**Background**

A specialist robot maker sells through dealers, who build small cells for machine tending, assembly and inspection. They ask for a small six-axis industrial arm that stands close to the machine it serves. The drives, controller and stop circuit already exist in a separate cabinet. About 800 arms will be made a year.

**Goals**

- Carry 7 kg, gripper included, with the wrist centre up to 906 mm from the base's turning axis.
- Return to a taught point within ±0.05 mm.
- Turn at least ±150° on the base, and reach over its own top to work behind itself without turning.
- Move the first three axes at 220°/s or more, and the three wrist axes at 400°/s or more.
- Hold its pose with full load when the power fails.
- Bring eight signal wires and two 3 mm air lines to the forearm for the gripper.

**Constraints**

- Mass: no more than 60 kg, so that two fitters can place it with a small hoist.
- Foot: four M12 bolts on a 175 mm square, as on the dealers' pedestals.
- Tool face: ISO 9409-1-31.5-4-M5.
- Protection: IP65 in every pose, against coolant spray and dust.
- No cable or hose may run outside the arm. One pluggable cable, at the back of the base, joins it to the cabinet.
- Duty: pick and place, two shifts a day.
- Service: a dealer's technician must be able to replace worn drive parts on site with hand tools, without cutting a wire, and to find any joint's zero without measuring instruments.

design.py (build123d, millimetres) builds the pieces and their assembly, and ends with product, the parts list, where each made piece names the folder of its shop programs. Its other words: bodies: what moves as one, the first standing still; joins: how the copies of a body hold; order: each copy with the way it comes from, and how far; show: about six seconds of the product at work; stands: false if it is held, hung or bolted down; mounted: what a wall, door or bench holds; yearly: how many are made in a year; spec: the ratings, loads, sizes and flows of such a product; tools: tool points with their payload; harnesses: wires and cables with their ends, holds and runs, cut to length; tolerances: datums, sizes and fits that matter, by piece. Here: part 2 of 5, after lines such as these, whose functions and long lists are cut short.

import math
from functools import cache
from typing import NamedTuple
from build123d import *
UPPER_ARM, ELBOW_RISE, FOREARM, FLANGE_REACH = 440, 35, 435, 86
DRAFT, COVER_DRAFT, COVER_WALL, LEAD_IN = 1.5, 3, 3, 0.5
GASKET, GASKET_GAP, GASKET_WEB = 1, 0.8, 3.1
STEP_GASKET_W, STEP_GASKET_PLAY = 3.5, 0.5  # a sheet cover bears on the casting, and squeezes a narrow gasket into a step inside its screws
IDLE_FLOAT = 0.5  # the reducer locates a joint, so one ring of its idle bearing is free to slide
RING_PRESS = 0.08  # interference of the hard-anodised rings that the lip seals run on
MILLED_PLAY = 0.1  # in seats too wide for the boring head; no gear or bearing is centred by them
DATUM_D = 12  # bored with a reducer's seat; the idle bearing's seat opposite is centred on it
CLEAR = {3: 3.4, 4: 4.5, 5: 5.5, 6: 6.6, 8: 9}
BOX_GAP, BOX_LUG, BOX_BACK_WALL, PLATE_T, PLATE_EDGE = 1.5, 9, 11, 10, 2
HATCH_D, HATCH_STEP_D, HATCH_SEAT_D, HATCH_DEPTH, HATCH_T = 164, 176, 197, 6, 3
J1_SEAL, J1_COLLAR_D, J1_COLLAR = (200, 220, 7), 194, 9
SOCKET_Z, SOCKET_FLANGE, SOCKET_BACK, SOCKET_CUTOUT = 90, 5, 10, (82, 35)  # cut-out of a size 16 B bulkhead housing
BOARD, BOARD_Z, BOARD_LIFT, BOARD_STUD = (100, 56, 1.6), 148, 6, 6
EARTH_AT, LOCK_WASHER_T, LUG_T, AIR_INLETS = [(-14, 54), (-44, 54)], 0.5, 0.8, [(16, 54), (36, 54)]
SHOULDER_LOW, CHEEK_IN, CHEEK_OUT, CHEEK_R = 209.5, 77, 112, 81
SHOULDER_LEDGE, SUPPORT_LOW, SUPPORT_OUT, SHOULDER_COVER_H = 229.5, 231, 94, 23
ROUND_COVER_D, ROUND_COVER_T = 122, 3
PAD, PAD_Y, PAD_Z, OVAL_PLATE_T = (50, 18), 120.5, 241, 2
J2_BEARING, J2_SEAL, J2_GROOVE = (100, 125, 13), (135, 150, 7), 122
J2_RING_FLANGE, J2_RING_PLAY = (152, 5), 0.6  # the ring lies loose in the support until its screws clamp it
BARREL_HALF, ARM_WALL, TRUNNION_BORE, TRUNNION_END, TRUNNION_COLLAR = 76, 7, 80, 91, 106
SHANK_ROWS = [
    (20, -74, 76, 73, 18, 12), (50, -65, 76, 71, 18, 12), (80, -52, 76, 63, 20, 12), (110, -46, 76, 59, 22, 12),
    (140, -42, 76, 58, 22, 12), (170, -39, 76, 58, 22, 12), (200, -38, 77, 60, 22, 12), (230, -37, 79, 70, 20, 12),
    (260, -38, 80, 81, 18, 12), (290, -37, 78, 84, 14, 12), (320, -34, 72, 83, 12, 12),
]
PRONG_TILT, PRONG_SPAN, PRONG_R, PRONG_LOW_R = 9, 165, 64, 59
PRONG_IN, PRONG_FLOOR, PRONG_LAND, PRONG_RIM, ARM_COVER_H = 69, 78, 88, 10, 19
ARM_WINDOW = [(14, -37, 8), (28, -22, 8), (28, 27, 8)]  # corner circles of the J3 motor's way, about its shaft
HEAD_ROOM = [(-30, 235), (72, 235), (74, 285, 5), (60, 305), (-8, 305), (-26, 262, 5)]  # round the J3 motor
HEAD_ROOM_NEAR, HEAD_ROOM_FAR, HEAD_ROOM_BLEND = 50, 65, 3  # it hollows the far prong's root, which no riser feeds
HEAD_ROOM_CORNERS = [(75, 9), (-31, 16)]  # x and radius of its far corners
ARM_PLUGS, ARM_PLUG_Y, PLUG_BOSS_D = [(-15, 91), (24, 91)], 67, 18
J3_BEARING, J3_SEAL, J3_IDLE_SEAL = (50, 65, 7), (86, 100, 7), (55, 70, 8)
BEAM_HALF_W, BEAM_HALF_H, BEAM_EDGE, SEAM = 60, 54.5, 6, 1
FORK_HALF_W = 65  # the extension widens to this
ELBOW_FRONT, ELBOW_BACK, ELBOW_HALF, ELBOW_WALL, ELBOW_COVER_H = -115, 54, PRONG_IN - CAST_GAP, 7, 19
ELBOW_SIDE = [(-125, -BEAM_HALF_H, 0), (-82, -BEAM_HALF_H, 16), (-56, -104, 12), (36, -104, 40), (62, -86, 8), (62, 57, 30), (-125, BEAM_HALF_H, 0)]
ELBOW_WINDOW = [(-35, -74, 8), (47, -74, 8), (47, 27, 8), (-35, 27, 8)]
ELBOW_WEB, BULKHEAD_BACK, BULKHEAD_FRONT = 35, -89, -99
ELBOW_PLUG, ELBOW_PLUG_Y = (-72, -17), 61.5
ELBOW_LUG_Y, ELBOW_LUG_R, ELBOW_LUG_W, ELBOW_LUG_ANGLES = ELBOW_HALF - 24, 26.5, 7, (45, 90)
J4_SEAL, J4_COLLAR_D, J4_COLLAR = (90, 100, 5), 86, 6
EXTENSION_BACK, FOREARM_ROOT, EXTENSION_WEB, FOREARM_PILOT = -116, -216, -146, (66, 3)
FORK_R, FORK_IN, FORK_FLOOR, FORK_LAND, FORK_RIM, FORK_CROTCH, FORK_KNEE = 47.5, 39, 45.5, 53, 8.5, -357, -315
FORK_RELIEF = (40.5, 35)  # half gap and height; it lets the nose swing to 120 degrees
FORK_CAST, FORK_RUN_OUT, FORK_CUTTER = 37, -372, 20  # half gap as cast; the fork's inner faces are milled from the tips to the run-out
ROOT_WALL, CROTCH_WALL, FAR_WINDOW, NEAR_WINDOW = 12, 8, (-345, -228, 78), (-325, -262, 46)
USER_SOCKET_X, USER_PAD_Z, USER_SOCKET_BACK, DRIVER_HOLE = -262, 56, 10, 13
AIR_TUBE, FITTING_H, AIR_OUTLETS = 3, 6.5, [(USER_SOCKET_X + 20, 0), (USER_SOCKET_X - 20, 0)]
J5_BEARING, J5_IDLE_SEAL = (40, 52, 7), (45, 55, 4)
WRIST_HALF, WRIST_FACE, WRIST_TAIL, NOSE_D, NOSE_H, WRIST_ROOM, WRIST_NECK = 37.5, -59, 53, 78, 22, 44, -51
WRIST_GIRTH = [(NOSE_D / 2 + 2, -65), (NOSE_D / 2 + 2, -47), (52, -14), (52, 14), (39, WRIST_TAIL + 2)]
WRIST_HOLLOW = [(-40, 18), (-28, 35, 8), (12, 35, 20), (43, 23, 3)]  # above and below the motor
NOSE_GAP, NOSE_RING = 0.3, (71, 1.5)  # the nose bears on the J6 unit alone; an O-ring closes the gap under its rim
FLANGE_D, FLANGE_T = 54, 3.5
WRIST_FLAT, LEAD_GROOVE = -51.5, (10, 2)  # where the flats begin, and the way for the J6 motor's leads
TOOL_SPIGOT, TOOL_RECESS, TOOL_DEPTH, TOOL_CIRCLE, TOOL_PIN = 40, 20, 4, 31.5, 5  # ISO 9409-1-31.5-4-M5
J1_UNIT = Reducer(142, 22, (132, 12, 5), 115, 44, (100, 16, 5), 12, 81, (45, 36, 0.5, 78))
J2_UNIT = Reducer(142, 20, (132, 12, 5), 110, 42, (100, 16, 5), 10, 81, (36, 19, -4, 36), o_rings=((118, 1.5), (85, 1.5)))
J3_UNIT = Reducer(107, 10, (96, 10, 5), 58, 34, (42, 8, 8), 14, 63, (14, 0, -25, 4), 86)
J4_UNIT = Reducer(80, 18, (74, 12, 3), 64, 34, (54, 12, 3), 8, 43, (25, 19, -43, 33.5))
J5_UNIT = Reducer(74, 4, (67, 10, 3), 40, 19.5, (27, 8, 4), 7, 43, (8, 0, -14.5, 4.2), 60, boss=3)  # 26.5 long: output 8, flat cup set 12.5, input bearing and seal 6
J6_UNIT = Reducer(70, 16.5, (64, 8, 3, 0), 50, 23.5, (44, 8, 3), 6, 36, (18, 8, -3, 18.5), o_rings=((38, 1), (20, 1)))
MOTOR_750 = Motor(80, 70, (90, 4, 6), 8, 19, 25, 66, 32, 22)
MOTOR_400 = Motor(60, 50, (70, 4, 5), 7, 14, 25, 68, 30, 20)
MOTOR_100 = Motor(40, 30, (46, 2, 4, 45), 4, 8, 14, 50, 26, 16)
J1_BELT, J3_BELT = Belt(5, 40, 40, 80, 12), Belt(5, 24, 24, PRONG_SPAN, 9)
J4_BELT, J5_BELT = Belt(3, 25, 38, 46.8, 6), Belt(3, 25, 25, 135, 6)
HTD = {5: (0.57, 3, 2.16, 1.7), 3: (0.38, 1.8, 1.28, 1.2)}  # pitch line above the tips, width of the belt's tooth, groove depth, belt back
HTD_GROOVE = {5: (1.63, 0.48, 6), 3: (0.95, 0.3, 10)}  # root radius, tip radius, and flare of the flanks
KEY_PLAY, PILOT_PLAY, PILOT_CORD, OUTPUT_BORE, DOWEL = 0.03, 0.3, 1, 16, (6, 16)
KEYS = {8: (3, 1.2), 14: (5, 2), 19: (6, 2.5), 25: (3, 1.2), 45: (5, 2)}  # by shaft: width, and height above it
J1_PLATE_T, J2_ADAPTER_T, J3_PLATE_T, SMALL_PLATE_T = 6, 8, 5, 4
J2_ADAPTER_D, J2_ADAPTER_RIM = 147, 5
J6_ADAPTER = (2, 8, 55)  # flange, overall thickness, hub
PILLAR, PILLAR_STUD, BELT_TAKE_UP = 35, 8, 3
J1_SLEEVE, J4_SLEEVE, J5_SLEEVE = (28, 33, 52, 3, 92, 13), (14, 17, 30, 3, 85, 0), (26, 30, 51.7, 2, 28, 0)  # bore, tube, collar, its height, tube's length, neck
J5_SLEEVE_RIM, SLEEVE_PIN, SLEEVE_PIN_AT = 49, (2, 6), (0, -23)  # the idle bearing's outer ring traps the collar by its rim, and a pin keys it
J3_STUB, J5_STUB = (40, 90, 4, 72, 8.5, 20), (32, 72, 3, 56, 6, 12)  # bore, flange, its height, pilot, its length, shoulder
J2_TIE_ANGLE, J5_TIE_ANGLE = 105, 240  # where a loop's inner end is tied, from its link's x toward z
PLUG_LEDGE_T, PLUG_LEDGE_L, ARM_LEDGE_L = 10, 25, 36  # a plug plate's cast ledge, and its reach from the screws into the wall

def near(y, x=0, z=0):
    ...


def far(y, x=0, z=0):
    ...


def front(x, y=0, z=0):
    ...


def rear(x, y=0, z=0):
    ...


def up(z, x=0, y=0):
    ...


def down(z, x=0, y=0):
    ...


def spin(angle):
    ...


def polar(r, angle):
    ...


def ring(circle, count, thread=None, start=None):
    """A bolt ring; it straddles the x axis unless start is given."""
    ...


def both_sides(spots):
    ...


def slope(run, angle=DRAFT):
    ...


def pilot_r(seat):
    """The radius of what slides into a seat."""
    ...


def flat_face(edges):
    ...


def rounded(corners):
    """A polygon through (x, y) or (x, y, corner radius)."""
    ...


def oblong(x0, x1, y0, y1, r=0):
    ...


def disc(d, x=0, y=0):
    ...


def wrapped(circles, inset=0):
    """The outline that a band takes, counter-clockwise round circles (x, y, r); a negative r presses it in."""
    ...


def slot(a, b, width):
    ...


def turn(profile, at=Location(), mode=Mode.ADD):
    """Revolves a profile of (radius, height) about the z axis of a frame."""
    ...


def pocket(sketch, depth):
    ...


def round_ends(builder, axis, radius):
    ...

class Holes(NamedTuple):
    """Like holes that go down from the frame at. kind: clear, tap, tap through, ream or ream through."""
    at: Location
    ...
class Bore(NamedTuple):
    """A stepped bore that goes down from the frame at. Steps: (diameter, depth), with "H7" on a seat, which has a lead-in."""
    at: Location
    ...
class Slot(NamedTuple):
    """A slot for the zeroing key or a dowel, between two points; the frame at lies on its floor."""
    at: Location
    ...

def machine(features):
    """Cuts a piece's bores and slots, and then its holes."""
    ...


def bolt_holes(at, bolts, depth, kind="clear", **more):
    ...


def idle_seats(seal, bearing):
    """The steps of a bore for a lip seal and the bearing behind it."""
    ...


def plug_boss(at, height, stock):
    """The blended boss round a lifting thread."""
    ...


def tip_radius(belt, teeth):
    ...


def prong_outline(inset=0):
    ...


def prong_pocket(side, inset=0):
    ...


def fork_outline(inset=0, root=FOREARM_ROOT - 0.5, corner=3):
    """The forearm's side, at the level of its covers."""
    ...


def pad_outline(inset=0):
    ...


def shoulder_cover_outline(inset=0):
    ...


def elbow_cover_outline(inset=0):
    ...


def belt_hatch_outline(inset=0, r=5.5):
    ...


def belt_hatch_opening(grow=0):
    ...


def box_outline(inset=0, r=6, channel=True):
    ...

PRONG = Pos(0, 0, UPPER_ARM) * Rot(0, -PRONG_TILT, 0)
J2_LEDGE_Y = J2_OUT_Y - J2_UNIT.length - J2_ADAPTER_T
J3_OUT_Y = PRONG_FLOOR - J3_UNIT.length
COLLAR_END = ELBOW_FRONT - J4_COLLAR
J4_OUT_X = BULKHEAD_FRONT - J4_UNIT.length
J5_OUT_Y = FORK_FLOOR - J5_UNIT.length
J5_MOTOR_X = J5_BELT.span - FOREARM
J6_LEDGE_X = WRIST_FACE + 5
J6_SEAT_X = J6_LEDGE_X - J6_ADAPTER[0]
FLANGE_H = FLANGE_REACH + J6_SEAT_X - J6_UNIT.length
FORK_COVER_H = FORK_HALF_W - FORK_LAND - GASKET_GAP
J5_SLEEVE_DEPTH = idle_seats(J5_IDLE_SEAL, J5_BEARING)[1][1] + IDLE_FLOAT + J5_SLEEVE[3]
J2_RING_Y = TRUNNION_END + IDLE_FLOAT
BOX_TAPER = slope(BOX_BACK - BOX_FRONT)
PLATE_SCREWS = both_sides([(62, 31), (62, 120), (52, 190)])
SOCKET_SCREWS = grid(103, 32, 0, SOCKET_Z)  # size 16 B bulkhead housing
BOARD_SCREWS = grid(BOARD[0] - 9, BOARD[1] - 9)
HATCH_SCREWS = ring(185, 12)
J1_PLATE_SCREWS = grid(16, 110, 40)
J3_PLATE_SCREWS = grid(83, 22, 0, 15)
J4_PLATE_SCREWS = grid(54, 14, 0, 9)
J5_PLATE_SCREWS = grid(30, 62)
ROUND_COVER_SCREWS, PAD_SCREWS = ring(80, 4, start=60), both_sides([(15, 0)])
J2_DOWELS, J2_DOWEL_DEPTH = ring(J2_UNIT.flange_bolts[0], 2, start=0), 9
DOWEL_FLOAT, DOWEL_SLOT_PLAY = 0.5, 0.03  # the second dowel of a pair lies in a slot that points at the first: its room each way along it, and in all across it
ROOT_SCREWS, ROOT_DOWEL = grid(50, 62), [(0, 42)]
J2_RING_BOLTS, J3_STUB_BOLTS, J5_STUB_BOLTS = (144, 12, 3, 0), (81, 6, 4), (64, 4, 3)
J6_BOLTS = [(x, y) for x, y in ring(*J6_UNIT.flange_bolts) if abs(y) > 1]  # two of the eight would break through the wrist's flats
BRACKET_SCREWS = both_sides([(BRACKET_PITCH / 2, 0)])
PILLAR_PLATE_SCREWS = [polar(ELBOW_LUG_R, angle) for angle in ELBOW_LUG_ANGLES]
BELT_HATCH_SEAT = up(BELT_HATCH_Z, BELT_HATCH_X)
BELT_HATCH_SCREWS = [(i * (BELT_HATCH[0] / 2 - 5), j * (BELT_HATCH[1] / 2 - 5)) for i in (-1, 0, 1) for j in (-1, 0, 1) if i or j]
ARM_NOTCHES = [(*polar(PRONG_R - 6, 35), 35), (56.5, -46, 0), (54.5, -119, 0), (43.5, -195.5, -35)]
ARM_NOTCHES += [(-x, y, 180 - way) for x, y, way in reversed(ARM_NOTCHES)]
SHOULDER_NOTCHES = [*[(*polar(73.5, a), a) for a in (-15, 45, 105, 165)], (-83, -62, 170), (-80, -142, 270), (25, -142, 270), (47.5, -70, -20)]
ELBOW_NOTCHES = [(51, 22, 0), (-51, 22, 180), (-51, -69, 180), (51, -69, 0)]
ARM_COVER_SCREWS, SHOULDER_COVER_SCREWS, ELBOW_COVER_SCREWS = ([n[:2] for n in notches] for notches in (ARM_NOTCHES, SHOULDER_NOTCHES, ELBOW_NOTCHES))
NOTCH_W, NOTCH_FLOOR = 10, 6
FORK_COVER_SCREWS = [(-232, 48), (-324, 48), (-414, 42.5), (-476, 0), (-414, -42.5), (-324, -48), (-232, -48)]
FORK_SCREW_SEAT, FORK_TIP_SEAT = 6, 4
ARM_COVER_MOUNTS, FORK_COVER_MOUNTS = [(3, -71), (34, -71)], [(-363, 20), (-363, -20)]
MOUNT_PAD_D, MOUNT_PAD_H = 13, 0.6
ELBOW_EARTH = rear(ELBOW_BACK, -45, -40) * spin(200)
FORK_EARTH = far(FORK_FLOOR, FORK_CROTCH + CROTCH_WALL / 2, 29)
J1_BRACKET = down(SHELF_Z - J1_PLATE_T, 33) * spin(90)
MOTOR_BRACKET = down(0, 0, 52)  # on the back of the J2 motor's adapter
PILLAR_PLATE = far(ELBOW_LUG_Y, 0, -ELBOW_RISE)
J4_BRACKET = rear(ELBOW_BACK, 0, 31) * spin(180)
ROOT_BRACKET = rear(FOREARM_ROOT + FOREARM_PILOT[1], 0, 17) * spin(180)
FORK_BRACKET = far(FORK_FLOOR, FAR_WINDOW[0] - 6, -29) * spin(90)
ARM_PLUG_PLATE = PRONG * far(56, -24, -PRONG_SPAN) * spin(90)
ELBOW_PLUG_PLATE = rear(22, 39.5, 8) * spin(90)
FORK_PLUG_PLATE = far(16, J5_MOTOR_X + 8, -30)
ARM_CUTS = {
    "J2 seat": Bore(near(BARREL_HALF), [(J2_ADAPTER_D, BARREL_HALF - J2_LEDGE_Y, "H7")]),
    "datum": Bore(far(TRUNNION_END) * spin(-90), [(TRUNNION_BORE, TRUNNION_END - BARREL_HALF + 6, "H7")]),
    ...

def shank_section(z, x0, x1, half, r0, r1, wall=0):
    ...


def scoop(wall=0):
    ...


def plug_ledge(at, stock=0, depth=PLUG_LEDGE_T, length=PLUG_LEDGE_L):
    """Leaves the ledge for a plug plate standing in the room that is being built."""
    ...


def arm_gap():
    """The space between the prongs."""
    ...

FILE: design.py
@cache
def arm_body(stock=0):
    """Barrel, shank and head, before the fork is cut."""
    half, journal = BARREL_HALF + stock, J2_BEARING[0] / 2 + 0.01
    seat = TRUNNION_END - J2_BEARING[2]
    with BuildPart() as body:
        turn([(0, -half), (CHEEK_R, -half), (CHEEK_R + slope(BARREL_HALF), 0), (CHEEK_R, half), (0, half)], far(0) * spin(-90))
        turn([(0, BARREL_HALF), (TRUNNION_COLLAR / 2, BARREL_HALF), (TRUNNION_COLLAR / 2, seat), (journal, seat),
              (journal, TRUNNION_END - LEAD_IN), (journal - LEAD_IN, TRUNNION_END), (0, TRUNNION_END)], far(0))
        loft([shank_section(*row) for row in SHANK_ROWS])
        extrude(PRONG * near(0) * prong_outline(-slope(PRONG_LAND)), PRONG_LAND + stock, both=True, taper=DRAFT)
        for x, z in ARM_PLUGS:
            plug_boss(near(ARM_PLUG_Y, x, z), 8, stock)
    return body.part


def arm_window(grow=0):
    return Pos(0, -PRONG_SPAN) * wrapped(both_sides(ARM_WINDOW), -grow)


def head_room():
    plan = [*[(x, HEAD_ROOM_FAR, r) for x, r in HEAD_ROOM_CORNERS], *[(x, -PRONG_LAND) for x, _ in reversed(HEAD_ROOM_CORNERS)]]
    with BuildPart() as room:
        extrude(near(HEAD_ROOM_NEAR) * rounded(HEAD_ROOM), -HEAD_ROOM_NEAR - HEAD_ROOM_FAR)
        fillet(room.faces().sort_by(Axis.Y)[-1].edges(), HEAD_ROOM_BLEND)
        extrude(rounded(plan), UPPER_ARM, mode=Mode.INTERSECT)
    return room.part


@cache
def arm_room(stock=0):
    mouth, ledge, inside = J2_ADAPTER_D / 2 - 2.5, -J2_LEDGE_Y, CHEEK_R - ARM_WALL
    with BuildPart() as room:
        loft([shank_section(*row, wall=ARM_WALL) for row in SHANK_ROWS[1:8]])
        extrude(near(0) * disc(2 * CHEEK_R), BARREL_HALF, both=True, mode=Mode.SUBTRACT)
        turn([(0, -BARREL_HALF - 5), (mouth, -BARREL_HALF - 5), (mouth, ledge - stock), (58.5, ledge - stock), (58.5, ledge + 18, 3), (inside, ledge + 18, 4),
              (inside, BARREL_HALF - 13, 6), (TRUNNION_BORE / 2 + 11, BARREL_HALF - 13), (TRUNNION_BORE / 2 - stock, BARREL_HALF - 2 + stock),
              (TRUNNION_BORE / 2 - stock, TRUNNION_END + 5), (0, TRUNNION_END + 5)], far(0) * spin(-90))
        extrude(shank_section(*SHANK_ROWS[7], wall=ARM_WALL), 12)
        extrude(up(40) * oblong(-42, 66, -25, 54, 10), 50)
        add(head_room())
        extrude(PRONG * near(0) * arm_window(), PRONG_LAND + 5, both=True)
        extrude(near(ARM_PLUG_Y - 20) * slot(*ARM_PLUGS, 26), 25, mode=Mode.SUBTRACT)
        add(scoop(ARM_WALL - 1), mode=Mode.SUBTRACT)
        plug_ledge(ARM_PLUG_PLATE, stock, length=ARM_LEDGE_L)
    return room.part


def make_upper_arm():
    with BuildPart() as arm:
        add(arm_body())
        add([arm_gap(), arm_room()], mode=Mode.SUBTRACT)
        for side in (near, far):
            pocket(PRONG * side(PRONG_LAND) * prong_pocket(side), PRONG_LAND - PRONG_FLOOR)
        _, outside, width = J2_SEAL
        turn([(J2_GROOVE / 2, 0), (outside / 2 + LEAD_IN, 0), (outside / 2, -LEAD_IN), (outside / 2, -width), (J2_GROOVE / 2, -width)], far(BARREL_HALF), Mode.SUBTRACT)
        machine(ARM_CUTS)
    return arm.part


ELBOW_CUTS = {
    "J3 seat": Bore(near(ELBOW_HALF, 0, -ELBOW_RISE), [(J3_SEAL[1], J3_SEAL[2], "H7"), (J3_UNIT.body_d + 4, ELBOW_HALF - J3_OUT_Y - 2), (J3_UNIT.out_d, ELBOW_HALF - J3_OUT_Y, "H7")]),
    "datum": Bore(near(J3_OUT_Y, 0, -ELBOW_RISE), [(DATUM_D, J3_OUT_Y - ELBOW_WEB + 2, "H7")]),
    "bearing seat": Bore(far(ELBOW_HALF, 0, -ELBOW_RISE), [*idle_seats(J3_IDLE_SEAL, J3_BEARING), (J3_BEARING[1] - 5, ELBOW_HALF - ELBOW_LUG_Y)]),
    "J4 seat": Bore(front(COLLAR_END), [(J4_UNIT.flange_d, BULKHEAD_FRONT - COLLAR_END, "H7"), (44, BULKHEAD_BACK - COLLAR_END + 3)]),
    "J3 bolts": bolt_holes(far(-ELBOW_WEB - 1, 0, -ELBOW_RISE), J3_UNIT.out_bolts, J3_OUT_Y - ELBOW_WEB, counterbore=(14, 2)),
    "J4 bolts": bolt_holes(front(BULKHEAD_FRONT), J4_UNIT.flange_bolts, BULKHEAD_BACK + 1 - BULKHEAD_FRONT, "tap through"),
    "pillars": Holes(front(BULKHEAD_FRONT), J4_PLATE_SCREWS, 4, BULKHEAD_BACK - BULKHEAD_FRONT, "tap through"),
    "pillar seats": Holes(rear(BULKHEAD_BACK), J4_PLATE_SCREWS, 4, 1, counterbore=(11, 2)),
    "cover screws": Holes(rear(ELBOW_BACK), ELBOW_COVER_SCREWS, 4, 9, "tap"),
    "pillar plate": Holes(PILLAR_PLATE, PILLAR_PLATE_SCREWS, 3, ELBOW_LUG_W, "tap through"),
    "plug plate": Holes(ELBOW_PLUG_PLATE, BRACKET_SCREWS, 3, 5.5, "tap"),
    "J4 bracket": Holes(J4_BRACKET, BRACKET_SCREWS, 3, 6, "tap"),
    "earth": Holes(ELBOW_EARTH, [(0, 0)], 4, 8, "tap"),
    "hatch screws": Holes(BELT_HATCH_SEAT, BELT_HATCH_SCREWS, 3, 6, "tap"),
    "J3 zero": Slot(near(BEAM_HALF_W - 2, 0, PRONG_R - ELBOW_RISE), [(0, 12), (0, 0)], 8),
    "J4 zero": Slot(front(ELBOW_FRONT + 8, 0, -BEAM_HALF_H), [(0, -4), (0, 1)], 8),
    "lifting thread": Holes(near(ELBOW_PLUG_Y), [ELBOW_PLUG], 8, 12, "tap", counterbore=(PLUG_BOSS_D, 6)),  # for the transport bracket
}


@cache
def elbow_skin(stock=0):
    with BuildPart() as flares:
        flare = [(96, BEAM_HALF_W - 1), (66, BEAM_HALF_W + 1.5, 8), (61 - 0.8 * stock, ELBOW_HALF + stock), (0, ELBOW_HALF + stock)]
        turn([*[(r, -y, *blend) for r, y, *blend in reversed(flare)], *flare], far(0, 0, -ELBOW_RISE) * spin(180))
        extrude(Plane.XZ * rounded([(-110, -46), (-76, -46, 20), (-51, -98, 12), (34, -98, 40), (70, -73), (70, 48), (-110, 48)]),
                ELBOW_HALF + 5, both=True, taper=DRAFT, mode=Mode.INTERSECT)
    with BuildPart() as skin:
        extrude(Plane.XZ * rounded(ELBOW_SIDE), BEAM_HALF_W, both=True, taper=DRAFT)
        round_ends(skin, Axis.Y, BEAM_EDGE)
        add(flares.part)
        plug_boss(near(ELBOW_PLUG_Y, *ELBOW_PLUG), 4, stock)
        extrude(rear(ELBOW_FRONT - stock) * disc(400), ELBOW_BACK - ELBOW_FRONT + 2 * stock, mode=Mode.INTERSECT)
        r, length = J4_COLLAR_D / 2 + stock, J4_COLLAR + stock
        turn([(0, 0), (r, 0), (r, length - LEAD_IN), (r - LEAD_IN, length), (0, length)], front(ELBOW_FRONT))
    return skin.part


@cache
def elbow_room(stock=0):
    wall, top, back = BULKHEAD_BACK + 1, BEAM_HALF_H - ELBOW_WALL, ELBOW_BACK - 12
    with BuildPart() as room:
        extrude(Plane.XZ * rounded([(wall, top, 4), (wall, -top, 4), (-79, -top, 6), (-52, -96, 8), (back, -96, 20), (back, top, 14)]), BEAM_HALF_W - ELBOW_WALL, both=True)
        round_ends(room, Axis.Y, 3)
        turn([(0, ELBOW_WEB), (J3_UNIT.body_d / 2 + 7, ELBOW_WEB, 6), (J3_UNIT.body_d / 2 + 9, BEAM_HALF_W), (0, BEAM_HALF_W)], near(0, 0, -ELBOW_RISE), Mode.SUBTRACT)
        hub = J3_IDLE_SEAL[1] / 2 + 3
        turn([(0, ELBOW_HALF - 18.5), (hub, ELBOW_HALF - 18.5, 3), (hub + 9, BEAM_HALF_W), (0, BEAM_HALF_W)], far(0, 0, -ELBOW_RISE), Mode.SUBTRACT)
        pocket([BELT_HATCH_SEAT * disc(12, x, y) for x, y in BELT_HATCH_SCREWS], 10)
        extrude(near(BEAM_HALF_W - 19) * disc(18, *ELBOW_PLUG), 19, mode=Mode.SUBTRACT)
        extrude(rear(back - 10) * rounded(ELBOW_WINDOW), 27)
        plug_ledge(ELBOW_PLUG_PLATE, stock)
        extrude([PILLAR_PLATE * up(-ELBOW_LUG_W) * slot(polar(ELBOW_LUG_R, angle), polar(hub, angle), ELBOW_LUG_W) for angle in ELBOW_LUG_ANGLES], 19, mode=Mode.SUBTRACT)
        mouth, seat = J4_UNIT.flange_d / 2 - 2.5, stock - BULKHEAD_FRONT
        turn([(0, 50), (19, 50), (19, seat), (mouth, seat), (mouth, 5 - COLLAR_END), (0, 5 - COLLAR_END)], front(0))
    return room.part


def make_elbow_housing():
    with BuildPart() as elbow:
        add(elbow_skin())
        add(elbow_room(), mode=Mode.SUBTRACT)
        extrude(BELT_HATCH_SEAT * belt_hatch_outline(-0.5), ELBOW_WALL, mode=Mode.SUBTRACT)
        pocket(BELT_HATCH_SEAT * belt_hatch_opening(), ELBOW_WALL)
        pocket(BELT_HATCH_SEAT * belt_hatch_opening(STEP_GASKET_W + STEP_GASKET_PLAY), GASKET_GAP)
        machine(ELBOW_CUTS)
    return elbow.part


J4_RECESS = EXTENSION_BACK - J4_OUT_X
EXTENSION_CUTS = {
    "J4 seat": Bore(rear(EXTENSION_BACK), [(J4_SEAL[1], J4_SEAL[2], "H7"), (J4_SEAL[0] + 3, J4_COLLAR + 0.5), (J4_UNIT.out_d, J4_RECESS, "H7"),
                                           (J4_SLEEVE[2], J4_RECESS + J4_SLEEVE[3], "H7"), (24, EXTENSION_BACK - EXTENSION_WEB + 1)]),
    "forearm seat": Bore(front(FOREARM_ROOT), [(FOREARM_PILOT[0], 17, "H7")]),
    "J4 bolts": bolt_holes(rear(J4_OUT_X), J4_UNIT.out_bolts, J4_OUT_X - EXTENSION_WEB),
    "forearm screws": Holes(front(FOREARM_ROOT), ROOT_SCREWS, 6, 16, "tap through"),
    "dowel": Holes(front(FOREARM_ROOT), ROOT_DOWEL, 6, 8, "ream"),
    "J4 zero": Slot(rear(EXTENSION_BACK - 8, 0, -BEAM_HALF_H), [(0, -4), (0, 1)], 8),
}
WEB_SEAT_D = 63


def beam_section(x, wall=0, r=BEAM_EDGE):
    w, h = BEAM_HALF_W - wall + (FORK_HALF_W - BEAM_HALF_W) * (x - EXTENSION_BACK) / (FOREARM_ROOT - EXTENSION_BACK), BEAM_HALF_H - wall
    return front(x) * rounded([(0, -h), (w, slope(w) - h, r), (w, h - slope(w), r), (0, h), (-w, h - slope(w), r), (-w, slope(w) - h, r)])


def extension_room():
    hub = EXTENSION_BACK - EXTENSION_WEB + 2
    with BuildPart() as room:
        loft([beam_section(x, 5.5, 8) for x in (EXTENSION_BACK - 13, FOREARM_ROOT + 16)], ruled=True)
        round_ends(room, Axis.X, 3)
        turn([(0, 0), (J4_UNIT.out_d / 2 + 10, 0), (J4_UNIT.out_d / 2 + 4, hub), (0, hub)], front(EXTENSION_BACK), Mode.SUBTRACT)
    return room.part


def make_forearm_extension():
    with BuildPart() as extension:
        loft([beam_section(EXTENSION_BACK), beam_section(FOREARM_ROOT + SEAM), beam_section(FOREARM_ROOT, SEAM, BEAM_EDGE - SEAM)], ruled=True)
        add(extension_room(), mode=Mode.SUBTRACT)
        extrude(front(EXTENSION_WEB) * disc(WEB_SEAT_D), 5, mode=Mode.SUBTRACT)
        machine(EXTENSION_CUTS)
    return extension.part


FORK_FAR = far(0) * spin(180)  # the far side, with x along the forearm as on the near side
ROOT_WAY, ROOT_WAY_EDGE = (-14, 14, -16, 12), 1  # the cable's way through the root wall

FOREARM_CUTS = {
    "J5 seat": Bore(near(FORK_FLOOR, -FOREARM), [(J5_UNIT.body_d, FORK_FLOOR - FORK_IN + 1, "H7")]),
    "stub seat": Bore(far(FORK_FLOOR, -FOREARM), [(J5_STUB[3], FORK_FLOOR - FORK_IN + 1, "H7")]),
    "J5 bolts": bolt_holes(near(FORK_FLOOR, -FOREARM), J5_UNIT.flange_bolts, FORK_FLOOR - FORK_IN, "tap through"),
    "stub bolts": bolt_holes(far(FORK_FLOOR, -FOREARM), J5_STUB_BOLTS, FORK_FLOOR - FORK_IN, "tap through"),
    "motor plate screws": Holes(near(FORK_FLOOR, J5_MOTOR_X), J5_PLATE_SCREWS, 4, FORK_FLOOR - FORK_IN, "tap through"),
    "near cover screws": Holes(near(FORK_LAND), FORK_COVER_SCREWS, 3, 6, "tap"),
    "far cover screws": Holes(FORK_FAR * up(FORK_LAND), FORK_COVER_SCREWS, 3, 6, "tap"),
    "fork bracket": Holes(FORK_BRACKET, BRACKET_SCREWS, 3, 5.5, "tap"),
    "plug plate": Holes(FORK_PLUG_PLATE, BRACKET_SCREWS, 3, 5.5, "tap"),
    "earth": Holes(FORK_EARTH, [(0, 0)], 4, 8, "tap"),
    "J5 zero": Slot(front(3 - FOREARM - FORK_R, FORK_IN), [(3, 0), (-5, 0)]),
    "root screws": Holes(rear(FOREARM_ROOT), ROOT_SCREWS, CLEAR[6], ROOT_WALL),
    "dowel": Holes(rear(FOREARM_ROOT), ROOT_DOWEL, 6, 8.5, "ream"),
    "root bracket": Holes(ROOT_BRACKET, BRACKET_SCREWS, 3, 6, "tap"),
    "driver holes": Holes(front(FORK_CROTCH), ROOT_SCREWS, DRIVER_HOLE, CROTCH_WALL),
    "air outlets": Holes(up(USER_PAD_Z), AIR_OUTLETS, 10, 10, "tap through"),
    "user socket": Holes(up(USER_PAD_Z), [(USER_SOCKET_X, 0)], 16, 10, "tap through"),
}


def fork_gap():
    with BuildPart() as gap:
        extrude(front(FORK_CROTCH) * oblong(-FORK_CAST, FORK_CAST, -80, 80), 160)
    return gap.part


def fork_slot(half):
    return oblong(-FOREARM - 2 * FORK_R, FORK_RUN_OUT + FORK_CUTTER / 2, -half, half, FORK_CUTTER / 2)


def forearm_body(stock=0):
    r, h = FOREARM_PILOT[0] / 2 - 0.02, FOREARM_PILOT[1]
    with BuildPart() as body:
        extrude(near(0) * fork_outline(-slope(FORK_LAND), FOREARM_ROOT + 20), FORK_LAND + stock, both=True, taper=DRAFT)
        extrude(rear(FOREARM_ROOT + 3 * stock) * disc(200), 30, mode=Mode.SUBTRACT)
        turn([(0, 0), (r, 0), (r, h - LEAD_IN), (r - LEAD_IN, h), (0, h)], rear(FOREARM_ROOT))
        extrude(up(USER_PAD_Z - 5) * slot(*AIR_OUTLETS, 34), 5 + stock, taper=40)
    return body.part


def window(x0, x1, height):
    return oblong(x0, x1, -height / 2, height / 2, 6)


def forearm_room(stock=0):
    with BuildPart() as room:
        extrude(near(FORK_IN) * window(FORK_CROTCH + CROTCH_WALL, FOREARM_ROOT - ROOT_WALL, 94), -2 * FORK_IN)
        round_ends(room, Axis.Y, 2.5)
        extrude(near(0) * window(*NEAR_WINDOW), FORK_LAND + 5)
        extrude(FORK_FAR * window(*FAR_WINDOW), FORK_LAND + 5)
        plug_ledge(FORK_PLUG_PLATE, stock)
    return room.part


def root_way(grow=0):
    y0, y1, z0, z1 = ROOT_WAY
    return rear(FOREARM_ROOT + FOREARM_PILOT[1]) * oblong(y0 - grow, y1 + grow, z0 - grow, z1 + grow, 6 + grow)


def make_forearm():
    with BuildPart() as forearm:
        add(forearm_body())
        add([fork_gap(), forearm_room()], mode=Mode.SUBTRACT)
        extrude(fork_slot(FORK_IN), BEAM_HALF_H, both=True, mode=Mode.SUBTRACT)
        half, height = FORK_RELIEF
        extrude([up(height) * fork_slot(half), down(-height) * fork_slot(half)], BEAM_HALF_H, mode=Mode.SUBTRACT)
        for side in (near(0), FORK_FAR):
            pocket(side * up(FORK_LAND) * fork_outline(FORK_RIM, corner=9), FORK_LAND - FORK_FLOOR)
        pocket(root_way(), FOREARM_PILOT[1] + ROOT_WALL)
        loft([root_way(ROOT_WAY_EDGE), Pos(-ROOT_WAY_EDGE, 0) * root_way()], mode=Mode.SUBTRACT)
        machine(FOREARM_CUTS)
    return forearm.part


WRIST_CUTS = {
    "J5 seat": Bore(near(WRIST_HALF), [(J5_UNIT.body_d + 3, WRIST_HALF - J5_OUT_Y - 2), (J5_UNIT.out_d, WRIST_HALF - J5_OUT_Y, "H7")]),
    "datum": Bore(near(J5_OUT_Y), [(DATUM_D, J5_OUT_Y - WRIST_ROOM / 2 + 2, "H7")]),
    "bearing seat": Bore(far(WRIST_HALF), [(*J5_IDLE_SEAL[1:], "H7"), (J5_BEARING[1], J5_SLEEVE_DEPTH, "H7"), (41, WRIST_HALF - WRIST_ROOM / 2 + 4)]),
    "J6 seat": Bore(front(WRIST_FACE), [(J6_UNIT.flange_d, J6_LEDGE_X - WRIST_FACE, "H7"), (J6_ADAPTER[2] + 1, 12)]),
    "J5 bolts": bolt_holes(far(-WRIST_ROOM / 2), J5_UNIT.out_bolts, J5_OUT_Y - WRIST_ROOM / 2, countersink=9),
    "sleeve pin": Holes(far(WRIST_HALF - J5_SLEEVE_DEPTH), [SLEEVE_PIN_AT], *SLEEVE_PIN, "ream through"),
    "J6 bolts": Holes(front(J6_LEDGE_X), J6_BOLTS, 3, 8, "tap"),
    "J5 zero": Slot(far(WRIST_HALF - 2, -FORK_R), [(-4, 0), (3, 0)], 4),
}


def wrist_skin(stock=0, half=WRIST_HALF):
    with BuildPart() as skin:
        extrude(Plane.XZ * rounded([(-70, -42), (12, -42, 60), (WRIST_TAIL, -28, 10), (WRIST_TAIL, 28, 10), (12, 42, 60), (-70, 42)]), 45, both=True, taper=DRAFT)
        first, neck, *hub, last = WRIST_GIRTH
        turn([(0, first[1]), first, (*neck, 20), *[(*p, 40) for p in hub], last, (0, last[1])], rear(0), Mode.INTERSECT)
        for side in (1, -1):
            flat = [(WRIST_FLAT, side * half), (70, side * half), (70, side * 60), (WRIST_FLAT - 1.5, side * 60), (WRIST_FLAT, side * (WRIST_HALF + 5))]
            extrude(rounded(flat), 60, both=True, mode=Mode.SUBTRACT)
        extrude(front(WRIST_FACE - stock) * disc(100), 20, mode=Mode.SUBTRACT)
    return skin.part


def wrist_room():
    half, (width, depth) = WRIST_ROOM / 2, LEAD_GROOVE
    with BuildPart() as room:
        extrude(front(WRIST_TAIL - 6) * oblong(-half, half, -half, half, 6), WRIST_TAIL - WRIST_FACE)
        fillet(room.faces().sort_by(Axis.X)[-1].edges(), 3)
        extrude(front(0) * oblong(-half - depth, 0, -width / 2, width / 2, 1.5), -WRIST_FACE)
        extrude(Plane.XZ * rounded([*WRIST_HOLLOW, *[(x, -z, *r) for x, z, *r in reversed(WRIST_HOLLOW)]]), half - 3, both=True)
    return room.part


def make_wrist_housing():
    with BuildPart() as wrist:
        add(wrist_skin())
        add(wrist_room(), mode=Mode.SUBTRACT)
        extrude(front(WRIST_NECK) * (disc(2 * NOSE_D) - disc(NOSE_D)), NOSE_H, mode=Mode.SUBTRACT)
        machine(WRIST_CUTS)
    return wrist.part


# ================================================================ covers: z = 0 is the face on the gasket
def pan_skin(outline, height, edge):
    with BuildPart() as skin:
        extrude(outline(), height, taper=COVER_DRAFT)
        fillet(skin.faces().sort_by(Axis.Z)[-1].edges(), edge)
    return skin.part


def pan_room(outline, height, edge, notches):
    with BuildPart() as room:
        extrude(outline(COVER_WALL + 0.5), height - COVER_WALL, taper=COVER_DRAFT)
        fillet(room.faces().sort_by(Axis.Z)[-1].edges(), edge - COVER_WALL)
        for x, y, way in notches:
            extrude(Pos(x, y) * spin(way) * slot((0, 0), (12, 0), NOTCH_W + 2 * COVER_WALL), height, taper=-COVER_DRAFT, mode=Mode.SUBTRACT)
    return room.part


def notch(notches):
    """Seats and holes for a cover's rim screws."""
    extrude([Pos(x, y, NOTCH_FLOOR) * spin(way) * slot((0, 0), (12, 0), NOTCH_W) for x, y, way in notches], 30, mode=Mode.SUBTRACT)
    machine({"rim screws": rim_holes(notches)})


def rim_holes(notches):
    return Holes(up(NOTCH_FLOOR), [n[:2] for n in notches], CLEAR[4], NOTCH_FLOOR)


def mount_pads(spots, height, stock):
    for x, y in spots:
        turn([(0, -1), (MOUNT_PAD_D / 2 + 0.5, -1), (MOUNT_PAD_D / 2, MOUNT_PAD_H + stock), (0, MOUNT_PAD_H + stock)], up(height, x, y))


def mount_bosses(spots, height, depth):
    for x, y in spots:
        turn([(0, -depth), (4.5, -depth, 1), (5.5, 0), (0, 0)], up(height, x, y), Mode.SUBTRACT)


ARM_COVER_CUTS = {"mounts": Holes(up(ARM_COVER_H + MOUNT_PAD_H), ARM_COVER_MOUNTS, 5, 8, "tap")}


def arm_cover_skin(stock=0):
    with BuildPart() as skin:
        add(pan_skin(prong_outline, ARM_COVER_H, 13))
        mount_pads(ARM_COVER_MOUNTS, ARM_COVER_H, stock)
    return skin.part


def arm_cover_room():
    with BuildPart() as room:
        add(pan_room(prong_outline, ARM_COVER_H, 13, ARM_NOTCHES))
        mount_bosses(ARM_COVER_MOUNTS, ARM_COVER_H, 12)
    return room.part


def make_arm_cover():
    with BuildPart() as cover:
        add(arm_cover_skin())
        add(arm_cover_room(), mode=Mode.SUBTRACT)
        notch(ARM_NOTCHES)
        machine(ARM_COVER_CUTS)
    return cover.part


SHOULDER_PAN = (shoulder_cover_outline, SHOULDER_COVER_H, 9)
ELBOW_PAN = (elbow_cover_outline, ELBOW_COVER_H, 11)


def make_shoulder_cover():
    with BuildPart() as cover:
        add(pan_skin(*SHOULDER_PAN))
        add(pan_room(*SHOULDER_PAN, SHOULDER_NOTCHES), mode=Mode.SUBTRACT)
        notch(SHOULDER_NOTCHES)
    return cover.part


def make_elbow_cover():
    with BuildPart() as cover:
        add(pan_skin(*ELBOW_PAN))
        add(pan_room(*ELBOW_PAN, ELBOW_NOTCHES), mode=Mode.SUBTRACT)
        notch(ELBOW_NOTCHES)
    return cover.part


FORK_COVER_CUTS = {
    "rim screws": Holes(up(FORK_SCREW_SEAT), [s for s in FORK_COVER_SCREWS if s[1]], CLEAR[3], FORK_SCREW_SEAT, counterbore=(7, 6)),
    "tip screw": Holes(up(FORK_TIP_SEAT), [s for s in FORK_COVER_SCREWS if not s[1]], CLEAR[3], FORK_TIP_SEAT, counterbore=(7, 6)),
    "mounts": Holes(up(FORK_COVER_H + MOUNT_PAD_H), FORK_COVER_MOUNTS, 4, 6, "tap"),
}


def fork_cover_crown(top):
    """The cover's side view: it falls away toward the wrist."""
    return Plane.XZ * rounded([(-490, -5), (-200, -5), (-200, top), (-452, top, 150), (-490, top - 5)])


def fork_cover_skin(stock=0):
    with BuildPart() as skin:
        extrude(fork_outline(root=FOREARM_ROOT + 12, corner=8), FORK_COVER_H + 1, taper=2)
        extrude(fork_cover_crown(FORK_COVER_H), 70, both=True, mode=Mode.INTERSECT)
        fillet([e for e in skin.edges() if e.bounding_box().min.Z > 1 and (e.bounding_box().size.X > 0.1 or e.center().X > FOREARM_ROOT)], BEAM_EDGE - 0.5)
        extrude(Plane.XZ * rounded([(FOREARM_ROOT - 0.5, 0), (-190, 0), (-190, 15), (FOREARM_ROOT - 1, 15)]), 70, both=True, mode=Mode.SUBTRACT)
        mount_pads(FORK_COVER_MOUNTS, FORK_COVER_H, stock)
    return skin.part


def fork_cover_room():
    with BuildPart() as room:
        extrude(fork_outline(COVER_WALL + 2, corner=4), FORK_COVER_H, taper=10)
        extrude(fork_cover_crown(FORK_COVER_H - COVER_WALL), 70, both=True, mode=Mode.INTERSECT)
        for x, y in FORK_COVER_SCREWS:
            turn([(0, 0), (4.8, 0), (7, FORK_COVER_H), (0, FORK_COVER_H)], Pos(x, y), Mode.SUBTRACT)
        mount_bosses(FORK_COVER_MOUNTS, FORK_COVER_H, 9)
    return room.part


def make_forearm_cover():
    with BuildPart() as cover:
        add(fork_cover_skin())
        add(fork_cover_room(), mode=Mode.SUBTRACT)
        machine(FORK_COVER_CUTS)
    return cover.part


# ================================================================ turned pieces: profiles of (radius, height)
def stub_profile(stub, bearing, seal):
    """A hollow pivot for the idle side of a fork. z = 0 is its flange's seat, and the journal points to -z; both mouths are eased for the wires."""
    bore, flange, height, pilot, pilot_l, shoulder = stub
    r, rf, rp, rj, end, c = bore / 2, flange / 2, pilot_r(pilot), pilot_r(bearing[0]), -shoulder - bearing[2], LEAD_IN
    land = seal[0] / 2
    return [(r + 2, height), (rf - c, height), (rf, height - c), (rf, 0), (rp, 0), (rp, c - pilot_l), (rp - c, -pilot_l), (land, -pilot_l),
            (land, c - shoulder), (land - c, -shoulder), (rj, -shoulder), (rj, end + c), (rj - c, end), (r + 1.5, end), (r, end + 1.5), (r, height - 2)]


def sleeve_profile(sleeve):
    """It keeps the wires off the shaft and the edges round them. The collar stands on z = 0."""
    bore, tube, collar, height, length, neck = sleeve
    r, rc, top = bore / 2, collar / 2 + 0.045, height + neck
    return [(r + 1.5, top), *[(tube / 2, top), (tube / 2, height)] * bool(neck), (rc - LEAD_IN, height), (rc, height - LEAD_IN), (rc, 0), (tube / 2, 0), (tube / 2, -length),
            (r + LEAD_IN, -length), (r, LEAD_IN - length), (r, top - 1.5)]


def j5_sleeve_profile():
    mouth, *collar, _, root, tip, edge, lip, throat = sleeve_profile(J5_SLEEVE)
    rim = [(collar[-1][0], -IDLE_FLOAT), (J5_SLEEVE_RIM / 2, -IDLE_FLOAT), (J5_SLEEVE_RIM / 2, 0)]
    return [mouth, *collar, *rim, root, tip, edge, lip, throat]


# Bore, outside and height of the rings that are pressed onto the collars of J1 and J4
SEAL_RINGS = {1: (J1_COLLAR_D - RING_PRESS, J1_SEAL[0], J1_COLLAR), 4: (J4_COLLAR_D - RING_PRESS, J4_SEAL[0], J4_COLLAR)}


def seal_ring_profile(axis):
    bore, outside, height = SEAL_RINGS[axis]
    r0, r1, c = bore / 2, outside / 2, LEAD_IN
    return [(r0 + c, height), (r1 - c, height), (r1, height - 2 * c), (r1, 2 * c), (r1 - c, 0), (r0 + c, 0), (r0, c), (r0, height - c)]


def j2_ring_profile():
    """The idle bearing centres it and floats in its bore. z = 0 is the face of its flange that is clamped to the support, and the seal's track is above"""
    (flange, height), r0, r1, c = J2_RING_FLANGE, J2_BEARING[1] / 2 + 0.01, J2_SEAL[0] / 2, LEAD_IN
    low, top = CHEEK_IN + height - J2_RING_Y, CHEEK_IN + height - BARREL_HALF + J2_SEAL[2] - 1
    return [(r0 + c, top), (r1 - c, top), (r1, top - 2 * c), (r1, height), (flange / 2, height), (flange / 2, c), (flange / 2 - c, 0), (r1, 0),
            (r1, low + c), (r1 - c, low), (r0 + c, low), (r0, low + c), (r0, top - c)]


def pilot_ring_step(bore):
    """The seat of the O-ring that keeps the grease from passing a motor's pilot."""
    return [(bore + 1.4 * PILOT_CORD, 0), (bore + 1.4 * PILOT_CORD, 0.8 * PILOT_CORD), (bore, 0.8 * PILOT_CORD)]


def j2_adapter_profile():
    """Its rim centres the reducer on the motor; two dowels, in a hole and a slot, centre both on the arm's trunnion."""
    r, seat, bore, top, c = pilot_r(J2_ADAPTER_D - MILLED_PLAY), J2_UNIT.flange_d / 2, MOTOR_750.pilot / 2, J2_ADAPTER_T + J2_ADAPTER_RIM, LEAD_IN
    return [(bore, J2_ADAPTER_T), (seat, J2_ADAPTER_T), (seat, top - c), (seat + c, top), (r - c, top), (r, top - c), (r, c), (r - c, 0), *pilot_ring_step(bore)]


def j6_adapter_profile():
    flange, height, hub = J6_ADAPTER
    r, bore, c = pilot_r(J6_UNIT.flange_d), MOTOR_100.pilot / 2, LEAD_IN
    return [(bore, height), (r, height), (r, height - flange + c), (r - c, height - flange), (hub / 2, height - flange), (hub / 2, c), (hub / 2 - c, 0), *pilot_ring_step(bore)]


NOSE_SEAT = J6_UNIT.flange_h + WRIST_FACE - J6_SEAT_X
NOSE_SCREW_SEAT, FLANGE_SCREW_SEAT = 18, 1.8


def nose_profile():
    r, bore, seat = NOSE_D / 2, FLANGE_D / 2 + 0.5, J6_UNIT.flange_d / 2
    groove, depth = seat + 1.6 * NOSE_RING[1], 0.8 * NOSE_RING[1]
    return [(bore, NOSE_H), (r - 2.5, NOSE_H), (r, NOSE_H - 2.5), (r, NOSE_GAP), (groove, NOSE_GAP), (groove, depth), (seat + 0.3, depth), (seat, depth + 0.3),
            (seat, NOSE_SEAT), (bore, NOSE_SEAT)]


def flange_profile():
    """ISO 9409-1-31.5-4-M5 in front; behind, a pilot in the J6 unit's output."""
    r, spigot, recess, pilot, c = FLANGE_D / 2, TOOL_SPIGOT / 2 - 0.01, TOOL_RECESS / 2, pilot_r(OUTPUT_BORE), LEAD_IN
    return [(recess + c, FLANGE_H), (spigot - c, FLANGE_H), (spigot, FLANGE_H - c), (spigot, FLANGE_T), (r - c, FLANGE_T), (r, FLANGE_T - c), (r, 0),
            (pilot, 0), (pilot, c - 2.5), (pilot - c, -2.5), (0, -2.5), (0, FLANGE_H - TOOL_DEPTH), (recess, FLANGE_H - TOOL_DEPTH), (recess, FLANGE_H - c)]


J2_RING_CUTS = {"bolts": bolt_holes(up(J2_RING_FLANGE[1]), J2_RING_BOLTS, J2_RING_FLANGE[1], "tap through")}
J3_STUB_CUTS = {"bolts": bolt_holes(up(J3_STUB[2]), J3_STUB_BOLTS, J3_STUB[2])}
J5_STUB_CUTS = {"bolts": bolt_holes(up(J5_STUB[2]), J5_STUB_BOLTS, J5_STUB[2])}
J2_DOWEL_SLOT = Slot(up(0, *J2_DOWELS[1]), both_sides([(DOWEL_FLOAT, 0)]), J2_ADAPTER_T, DOWEL[0] + DOWEL_SLOT_PLAY)
J2_ADAPTER_CUTS = {
    "reducer bolts": bolt_holes(up(J2_ADAPTER_T), J2_UNIT.flange_bolts, J2_ADAPTER_T),
    "dowel": Holes(up(J2_ADAPTER_T), J2_DOWELS[:1], DOWEL[0], J2_ADAPTER_T, "ream through"),
    "dowel slot": J2_DOWEL_SLOT,
    "motor screws": bolt_holes(up(J2_ADAPTER_T), MOTOR_750.bolts, J2_ADAPTER_T, "tap through"),
    "bracket": Holes(MOTOR_BRACKET, BRACKET_SCREWS, 3, 5, "tap"),
}
J6_ADAPTER_CUTS = {
    "reducer bolts": Holes(up(J6_ADAPTER[1]), J6_BOLTS, CLEAR[3], J6_ADAPTER[0]),
    "motor screws": bolt_holes(up(J6_ADAPTER[1]), MOTOR_100.bolts, J6_ADAPTER[1], "tap through"),
}
NOSE_CUTS = {
    "bolts": Holes(up(NOSE_SCREW_SEAT), J6_BOLTS, CLEAR[3], NOSE_SCREW_SEAT - NOSE_SEAT, counterbore=(6, NOSE_H - NOSE_SCREW_SEAT)),
    "J6 zero": Slot(up(NOSE_H - 1, -FLANGE_D / 2), [(2, 0), (-6, 0)], 1),
}
FLANGE_CUTS = {
    "bolts": bolt_holes(up(FLANGE_SCREW_SEAT), J6_UNIT.out_bolts, FLANGE_SCREW_SEAT, counterbore=(6, FLANGE_H - FLANGE_SCREW_SEAT)),
    "tool screws": Holes(up(FLANGE_H), ring(TOOL_CIRCLE, 4), 5, FLANGE_H, "tap through"),
    "tool pin": Holes(up(FLANGE_H), [(0, TOOL_CIRCLE / 2)], TOOL_PIN, FLANGE_H, "ream through"),
    "J6 zero": Slot(up(FLANGE_T - 1.5, -FLANGE_D / 2), [(-2, 0), (4, 0)], 1.5),
}


def turned_piece(profile, cuts=None):
    with BuildPart() as piece:
        turn(profile)
        if cuts:
            machine(cuts)
    return piece.part


def make_j3_stub():
    return turned_piece(stub_profile(J3_STUB, J3_BEARING, J3_IDLE_SEAL), J3_STUB_CUTS)


def make_j5_stub():
    return turned_piece(stub_profile(J5_STUB, J5_BEARING, J5_IDLE_SEAL), J5_STUB_CUTS)


def make_j1_sleeve():
    return turned_piece(sleeve_profile(J1_SLEEVE))


def make_j4_sleeve():
    return turned_piece(sleeve_profile(J4_SLEEVE))


J5_SLEEVE_CUTS = {"tie": Holes(spin(J5_TIE_ANGLE) * rear(J5_SLEEVE[1] / 2, 0, 3.5 - J5_SLEEVE[4]), [(0, 0)], 3, 3),
                  "pin": Holes(up(J5_SLEEVE[3]), [SLEEVE_PIN_AT], SLEEVE_PIN[0] + 0.1, J5_SLEEVE[3])}


def make_j5_sleeve():
    return turned_piece(j5_sleeve_profile(), J5_SLEEVE_CUTS)


def make_j1_seal_ring():
    return turned_piece(seal_ring_profile(1))


def make_j2_seal_ring():
    return turned_piece(j2_ring_profile(), J2_RING_CUTS)


def make_j4_seal_ring():
    return turned_piece(seal_ring_profile(4))


def make_j2_motor_adapter():
    return turned_piece(j2_adapter_profile(), J2_ADAPTER_CUTS)


def make_j6_motor_adapter():
    return turned_piece(j6_adapter_profile(), J6_ADAPTER_CUTS)


def make_wrist_nose():
    return turned_piece(nose_profile(), NOSE_CUTS)


def make_tool_flange():
    return turned_piece(flange_profile(), FLANGE_CUTS)


# ================================================================ pulleys and belts: z = 0 is the middle of the belt
def set_screw_size(shaft_d):
    return (3, 4) if KEYS[shaft_d][0] < 4 else (4, 6)


def key_section(shaft_d, play=0):
    width, height = KEYS[shaft_d]
    return oblong(shaft_d / 2 - 1, shaft_d / 2 + height + 5 * play, -(width + play) / 2, (width + play) / 2)


def set_screw_hole(shaft_d, radius, z=0):
    return Holes(front(-radius, 0, z), [(0, 0)], set_screw_size(shaft_d)[0], radius - shaft_d / 2 + 1, "tap through")


def keyed_bore(shaft_d, radius, z=0, end=25):
    """A bore with its keyway toward +x, and a set screw's thread opposite."""
    pocket([up(end) * disc(shaft_d), up(end) * key_section(shaft_d, KEY_PLAY)], 50)
    machine({"set screw": set_screw_hole(shaft_d, radius, z)})


def pulley_width(belt):
    return belt.width + (2 if belt.pitch > 3 else 1)


def groove_flank(belt, teeth, offset=0):
    """Half an HTD groove that opens toward +x: start, middle and end of the tip's arc, then start and middle of the root's. offset: into the groove."""
    (root, tip, flare), r = HTD_GROOVE[belt.pitch], tip_radius(belt, teeth)
    along, across = Vector(*polar(1, flare)), Vector(*polar(1, flare + 90))
    root_centre = Vector(r - HTD[belt.pitch][2] + root, 0)
    foot = root_centre + across * (root + tip)
    tip_centre = foot + along * (math.sqrt((r - tip) ** 2 - foot.dot(across) ** 2) - foot.dot(along))
    outward = tip_centre.normalized()
    return [*[tip_centre + normal * (tip + offset) for normal in (outward, (outward - across).normalized(), -across)],
            *[root_centre + normal * (root - offset) for normal in (across, Vector(-1, 0))]]


def toothed_rim(belt, teeth, width):
    left, step = groove_flank(belt, teeth), 360 / teeth
    right, arc = [Vector(p.X, -p.Y) for p in left], Edge.make_three_point_arc
    pitch = [arc(*right[:3]), Edge.make_line(*right[2:4]), arc(*right[3:], left[3]), Edge.make_line(left[3], left[2]), arc(*left[2::-1]),
             arc(left[0], polar(tip_radius(belt, teeth), step / 2), right[0].rotate(Axis.Z, step))]
    extrude(up(-width / 2) * flat_face([spin(180 + k * step) * edge for k in range(teeth) for edge in pitch]), width)


def driven_pulley(belt, unit):
    with BuildPart() as pulley:
        toothed_rim(belt, belt.teeth, pulley_width(belt))
        keyed_bore(unit.shaft[0], tip_radius(belt, belt.teeth))
        machine({"lead-in": Bore(up(pulley_width(belt) / 2), [(unit.shaft[0], 1, "H7")])})
    return pulley.part


def make_j1_pulley():
    return driven_pulley(J1_BELT, J1_UNIT)


def make_j3_pulley():
    return driven_pulley(J3_BELT, J3_UNIT)


def make_j4_pulley():
    return driven_pulley(J4_BELT, J4_UNIT)


def make_j5_pulley():
    return driven_pulley(J5_BELT, J5_UNIT)


def make_motor_pulley(belt, motor):
    r, half = tip_radius(belt, belt.motor_teeth), belt.width / 2 + 0.3
    with BuildPart() as pulley:
        toothed_rim(belt, belt.motor_teeth, 2 * half)
        extrude([up(half) * disc(2 * r + belt.pitch), down(-half) * disc(2 * r + belt.pitch)], 1)
        keyed_bore(motor.shaft_d, r)
    return pulley.part


def make_belt(belt):
    """It runs from the reducer's pulley at the origin to the motor's on +x. Teeth are drawn on the free spans."""
    _, width, depth, back = HTD[belt.pitch]
    r0, r1 = tip_radius(belt, belt.teeth), tip_radius(belt, belt.motor_teeth)
    wheels = [(0, 0, r0), (belt.span, 0, r1)]
    free = math.sqrt(2 * r0 * depth) + width
    count = int((belt.span - 2 * free) / belt.pitch) + 1
    with BuildPart() as band:
        with BuildSketch():
            add(wrapped(wheels, -back))
            add(wrapped(wheels), mode=Mode.SUBTRACT)
            runs = [free + k * belt.pitch for k in range(count)]
            with Locations([(x, side * (r0 + (r1 - r0) * x / belt.span)) for x in runs for side in (1, -1)]):
                Circle(width / 2)
        extrude(amount=belt.width / 2, both=True)
    return band.part


# ================================================================ sheet pieces: z = 0 is the face that lies on the work
def plate_sketch(outline, *openings):
    with BuildSketch() as sketch:
        add(outline)
        for opening in openings:
            add(opening, mode=Mode.SUBTRACT)
    return sketch.sketch.face()


def screw_holes(spots, thread):
    return [disc(CLEAR[thread], x, y) for x, y in spots]


def flat_piece(sketch, thickness, cuts=None):
    with BuildPart() as piece:
        extrude(sketch, thickness, dir=(0, 0, 1))
        if cuts:
            machine(cuts)
    return piece.part


def take_up_slots(spots, thread, way):
    """The plate slides in these to tension its belt."""
    dx, dy = polar(BELT_TAKE_UP / 2, way)
    return [slot((x - dx, y - dy), (x + dx, y + dy), CLEAR[thread]) for x, y in spots]


def j1_plate_sketch():
    half = [(44, 44, 8), (-12, 44, 6), (-21, 63, 3), (-58, 63, 4)]
    outline = rounded([*[(x, -y, r) for x, y, r in reversed(half)], *half])
    return plate_sketch(outline, disc(MOTOR_750.pilot + PILOT_PLAY), *take_up_slots([(x - J1_BELT.span, y) for x, y in J1_PLATE_SCREWS], 6, 0))


def j3_plate_sketch():
    outline = rounded(both_sides([(30, -33, 6), (48, -5, 10), (48, 35, 4)]))
    return plate_sketch(outline, disc(MOTOR_400.pilot + PILOT_PLAY), *take_up_slots(J3_PLATE_SCREWS, 4, 90))


def j4_plate_sketch():
    """It is forked round the sleeve, so that it comes away from the harness."""
    rise, fork = J4_BELT.span, J4_SLEEVE[1] / 2 + BELT_TAKE_UP
    outline = rounded(both_sides([(22, -22, 4), (22, rise - 8, 3), (33, rise - 6, 3), (33, rise + 23.5, 6), (fork, rise + 23.5, 4), (fork, rise - fork, fork - 1)]))
    return plate_sketch(outline, disc(MOTOR_100.pilot + PILOT_PLAY), *take_up_slots([(x, y + rise) for x, y in J4_PLATE_SCREWS], 4, 90))


def j5_plate_sketch():
    return plate_sketch(oblong(-38, 38, -23, 23, 4), disc(MOTOR_100.pilot + PILOT_PLAY), *take_up_slots([(y, x) for x, y in J5_PLATE_SCREWS], 4, 90))


def motor_screw_holes(motor, thickness):
    return {"motor screws": bolt_holes(up(thickness), motor.bolts, thickness, "tap through")}


J1_PLATE_CUTS = {**motor_screw_holes(MOTOR_750, J1_PLATE_T),
                 "bracket": Holes(up(J1_PLATE_T, J1_BRACKET.position.X - J1_BELT.span) * spin(90), BRACKET_SCREWS, 3, J1_PLATE_T, "tap through")}
J3_PLATE_CUTS = motor_screw_holes(MOTOR_400, J3_PLATE_T)
J4_PLATE_CUTS = J5_PLATE_CUTS = motor_screw_holes(MOTOR_100, SMALL_PLATE_T)


def make_j1_motor_plate():
    return flat_piece(j1_plate_sketch(), J1_PLATE_T, J1_PLATE_CUTS)


def make_j3_motor_plate():
    return flat_piece(j3_plate_sketch(), J3_PLATE_T, J3_PLATE_CUTS)


def make_j4_motor_plate():
    return flat_piece(j4_plate_sketch(), SMALL_PLATE_T, J4_PLATE_CUTS)


def make_j5_motor_plate():
    return flat_piece(j5_plate_sketch(), SMALL_PLATE_T, J5_PLATE_CUTS)

ROUND_COVER_CUTS = {"screws": Holes(up(ROUND_COVER_T), ROUND_COVER_SCREWS, CLEAR[3], ROUND_COVER_T, countersink=6.8)}
CONNECTOR_PLATE_CUTS = {
    "box screws": Holes(up(PLATE_T), PLATE_SCREWS, CLEAR[4], PLATE_T),
    "socket screws": Holes(up(PLATE_T), SOCKET_SCREWS, 4, 6.5, "tap"),
    "air inlets": Holes(up(PLATE_T), AIR_INLETS, 10, PLATE_T, "tap through"),
    "earth": Holes(down(0), [(y, -z) for y, z in EARTH_AT], 4, 6, "tap"),
    "board pillars": Holes(down(0, 0, BOARD_Z), BOARD_SCREWS, 3, 7, "tap"),
}


def connector_plate_sketch():
    w, h = SOCKET_CUTOUT
    return plate_sketch(box_outline(BOX_TAPER, 4), oblong(-w / 2, w / 2, SOCKET_Z - h / 2, SOCKET_Z + h / 2, 2))


def bottom_cover_sketch():
    return plate_sketch(disc(HATCH_SEAT_D - 1), *screw_holes(HATCH_SCREWS, 4))


def oval_plate_sketch():
    return plate_sketch(pad_outline(), *screw_holes(PAD_SCREWS, 4))


def make_oval_plate():
    """It guards the machined pad that takes the J1 zeroing gauge."""
    return flat_piece(oval_plate_sketch(), OVAL_PLATE_T)


def make_round_cover():
    return flat_piece(disc(ROUND_COVER_D), ROUND_COVER_T, ROUND_COVER_CUTS)


def make_connector_plate():
    with BuildPart() as plate:
        add(flat_piece(connector_plate_sketch(), PLATE_T, CONNECTOR_PLATE_CUTS))
        chamfer(plate.faces().sort_by(Axis.Z)[-1].outer_wire().edges(), PLATE_EDGE)
    return plate.part


def make_bottom_cover():
    return flat_piece(bottom_cover_sketch(), HATCH_T)


def belt_cover_sketch():
    return plate_sketch(belt_hatch_outline(), *screw_holes(BELT_HATCH_SCREWS, 3))


def make_belt_cover():
    """Through its hatch the J4 belt is led onto its pulley, tensioned and plucked."""
    return flat_piece(belt_cover_sketch(), HATCH_T)


def plug_window(housing, x, y):
    family, columns = housing.split(" 2x")
    pitch, ends, height = {"Micro-Fit": (3, 1.4, 7.4), "DF11": (2, 2.5, 5.5)}[family]
    half = (pitch * int(columns) + ends) / 2
    return oblong(x - half, x + half, y - height / 2, y + height / 2, 0.5)
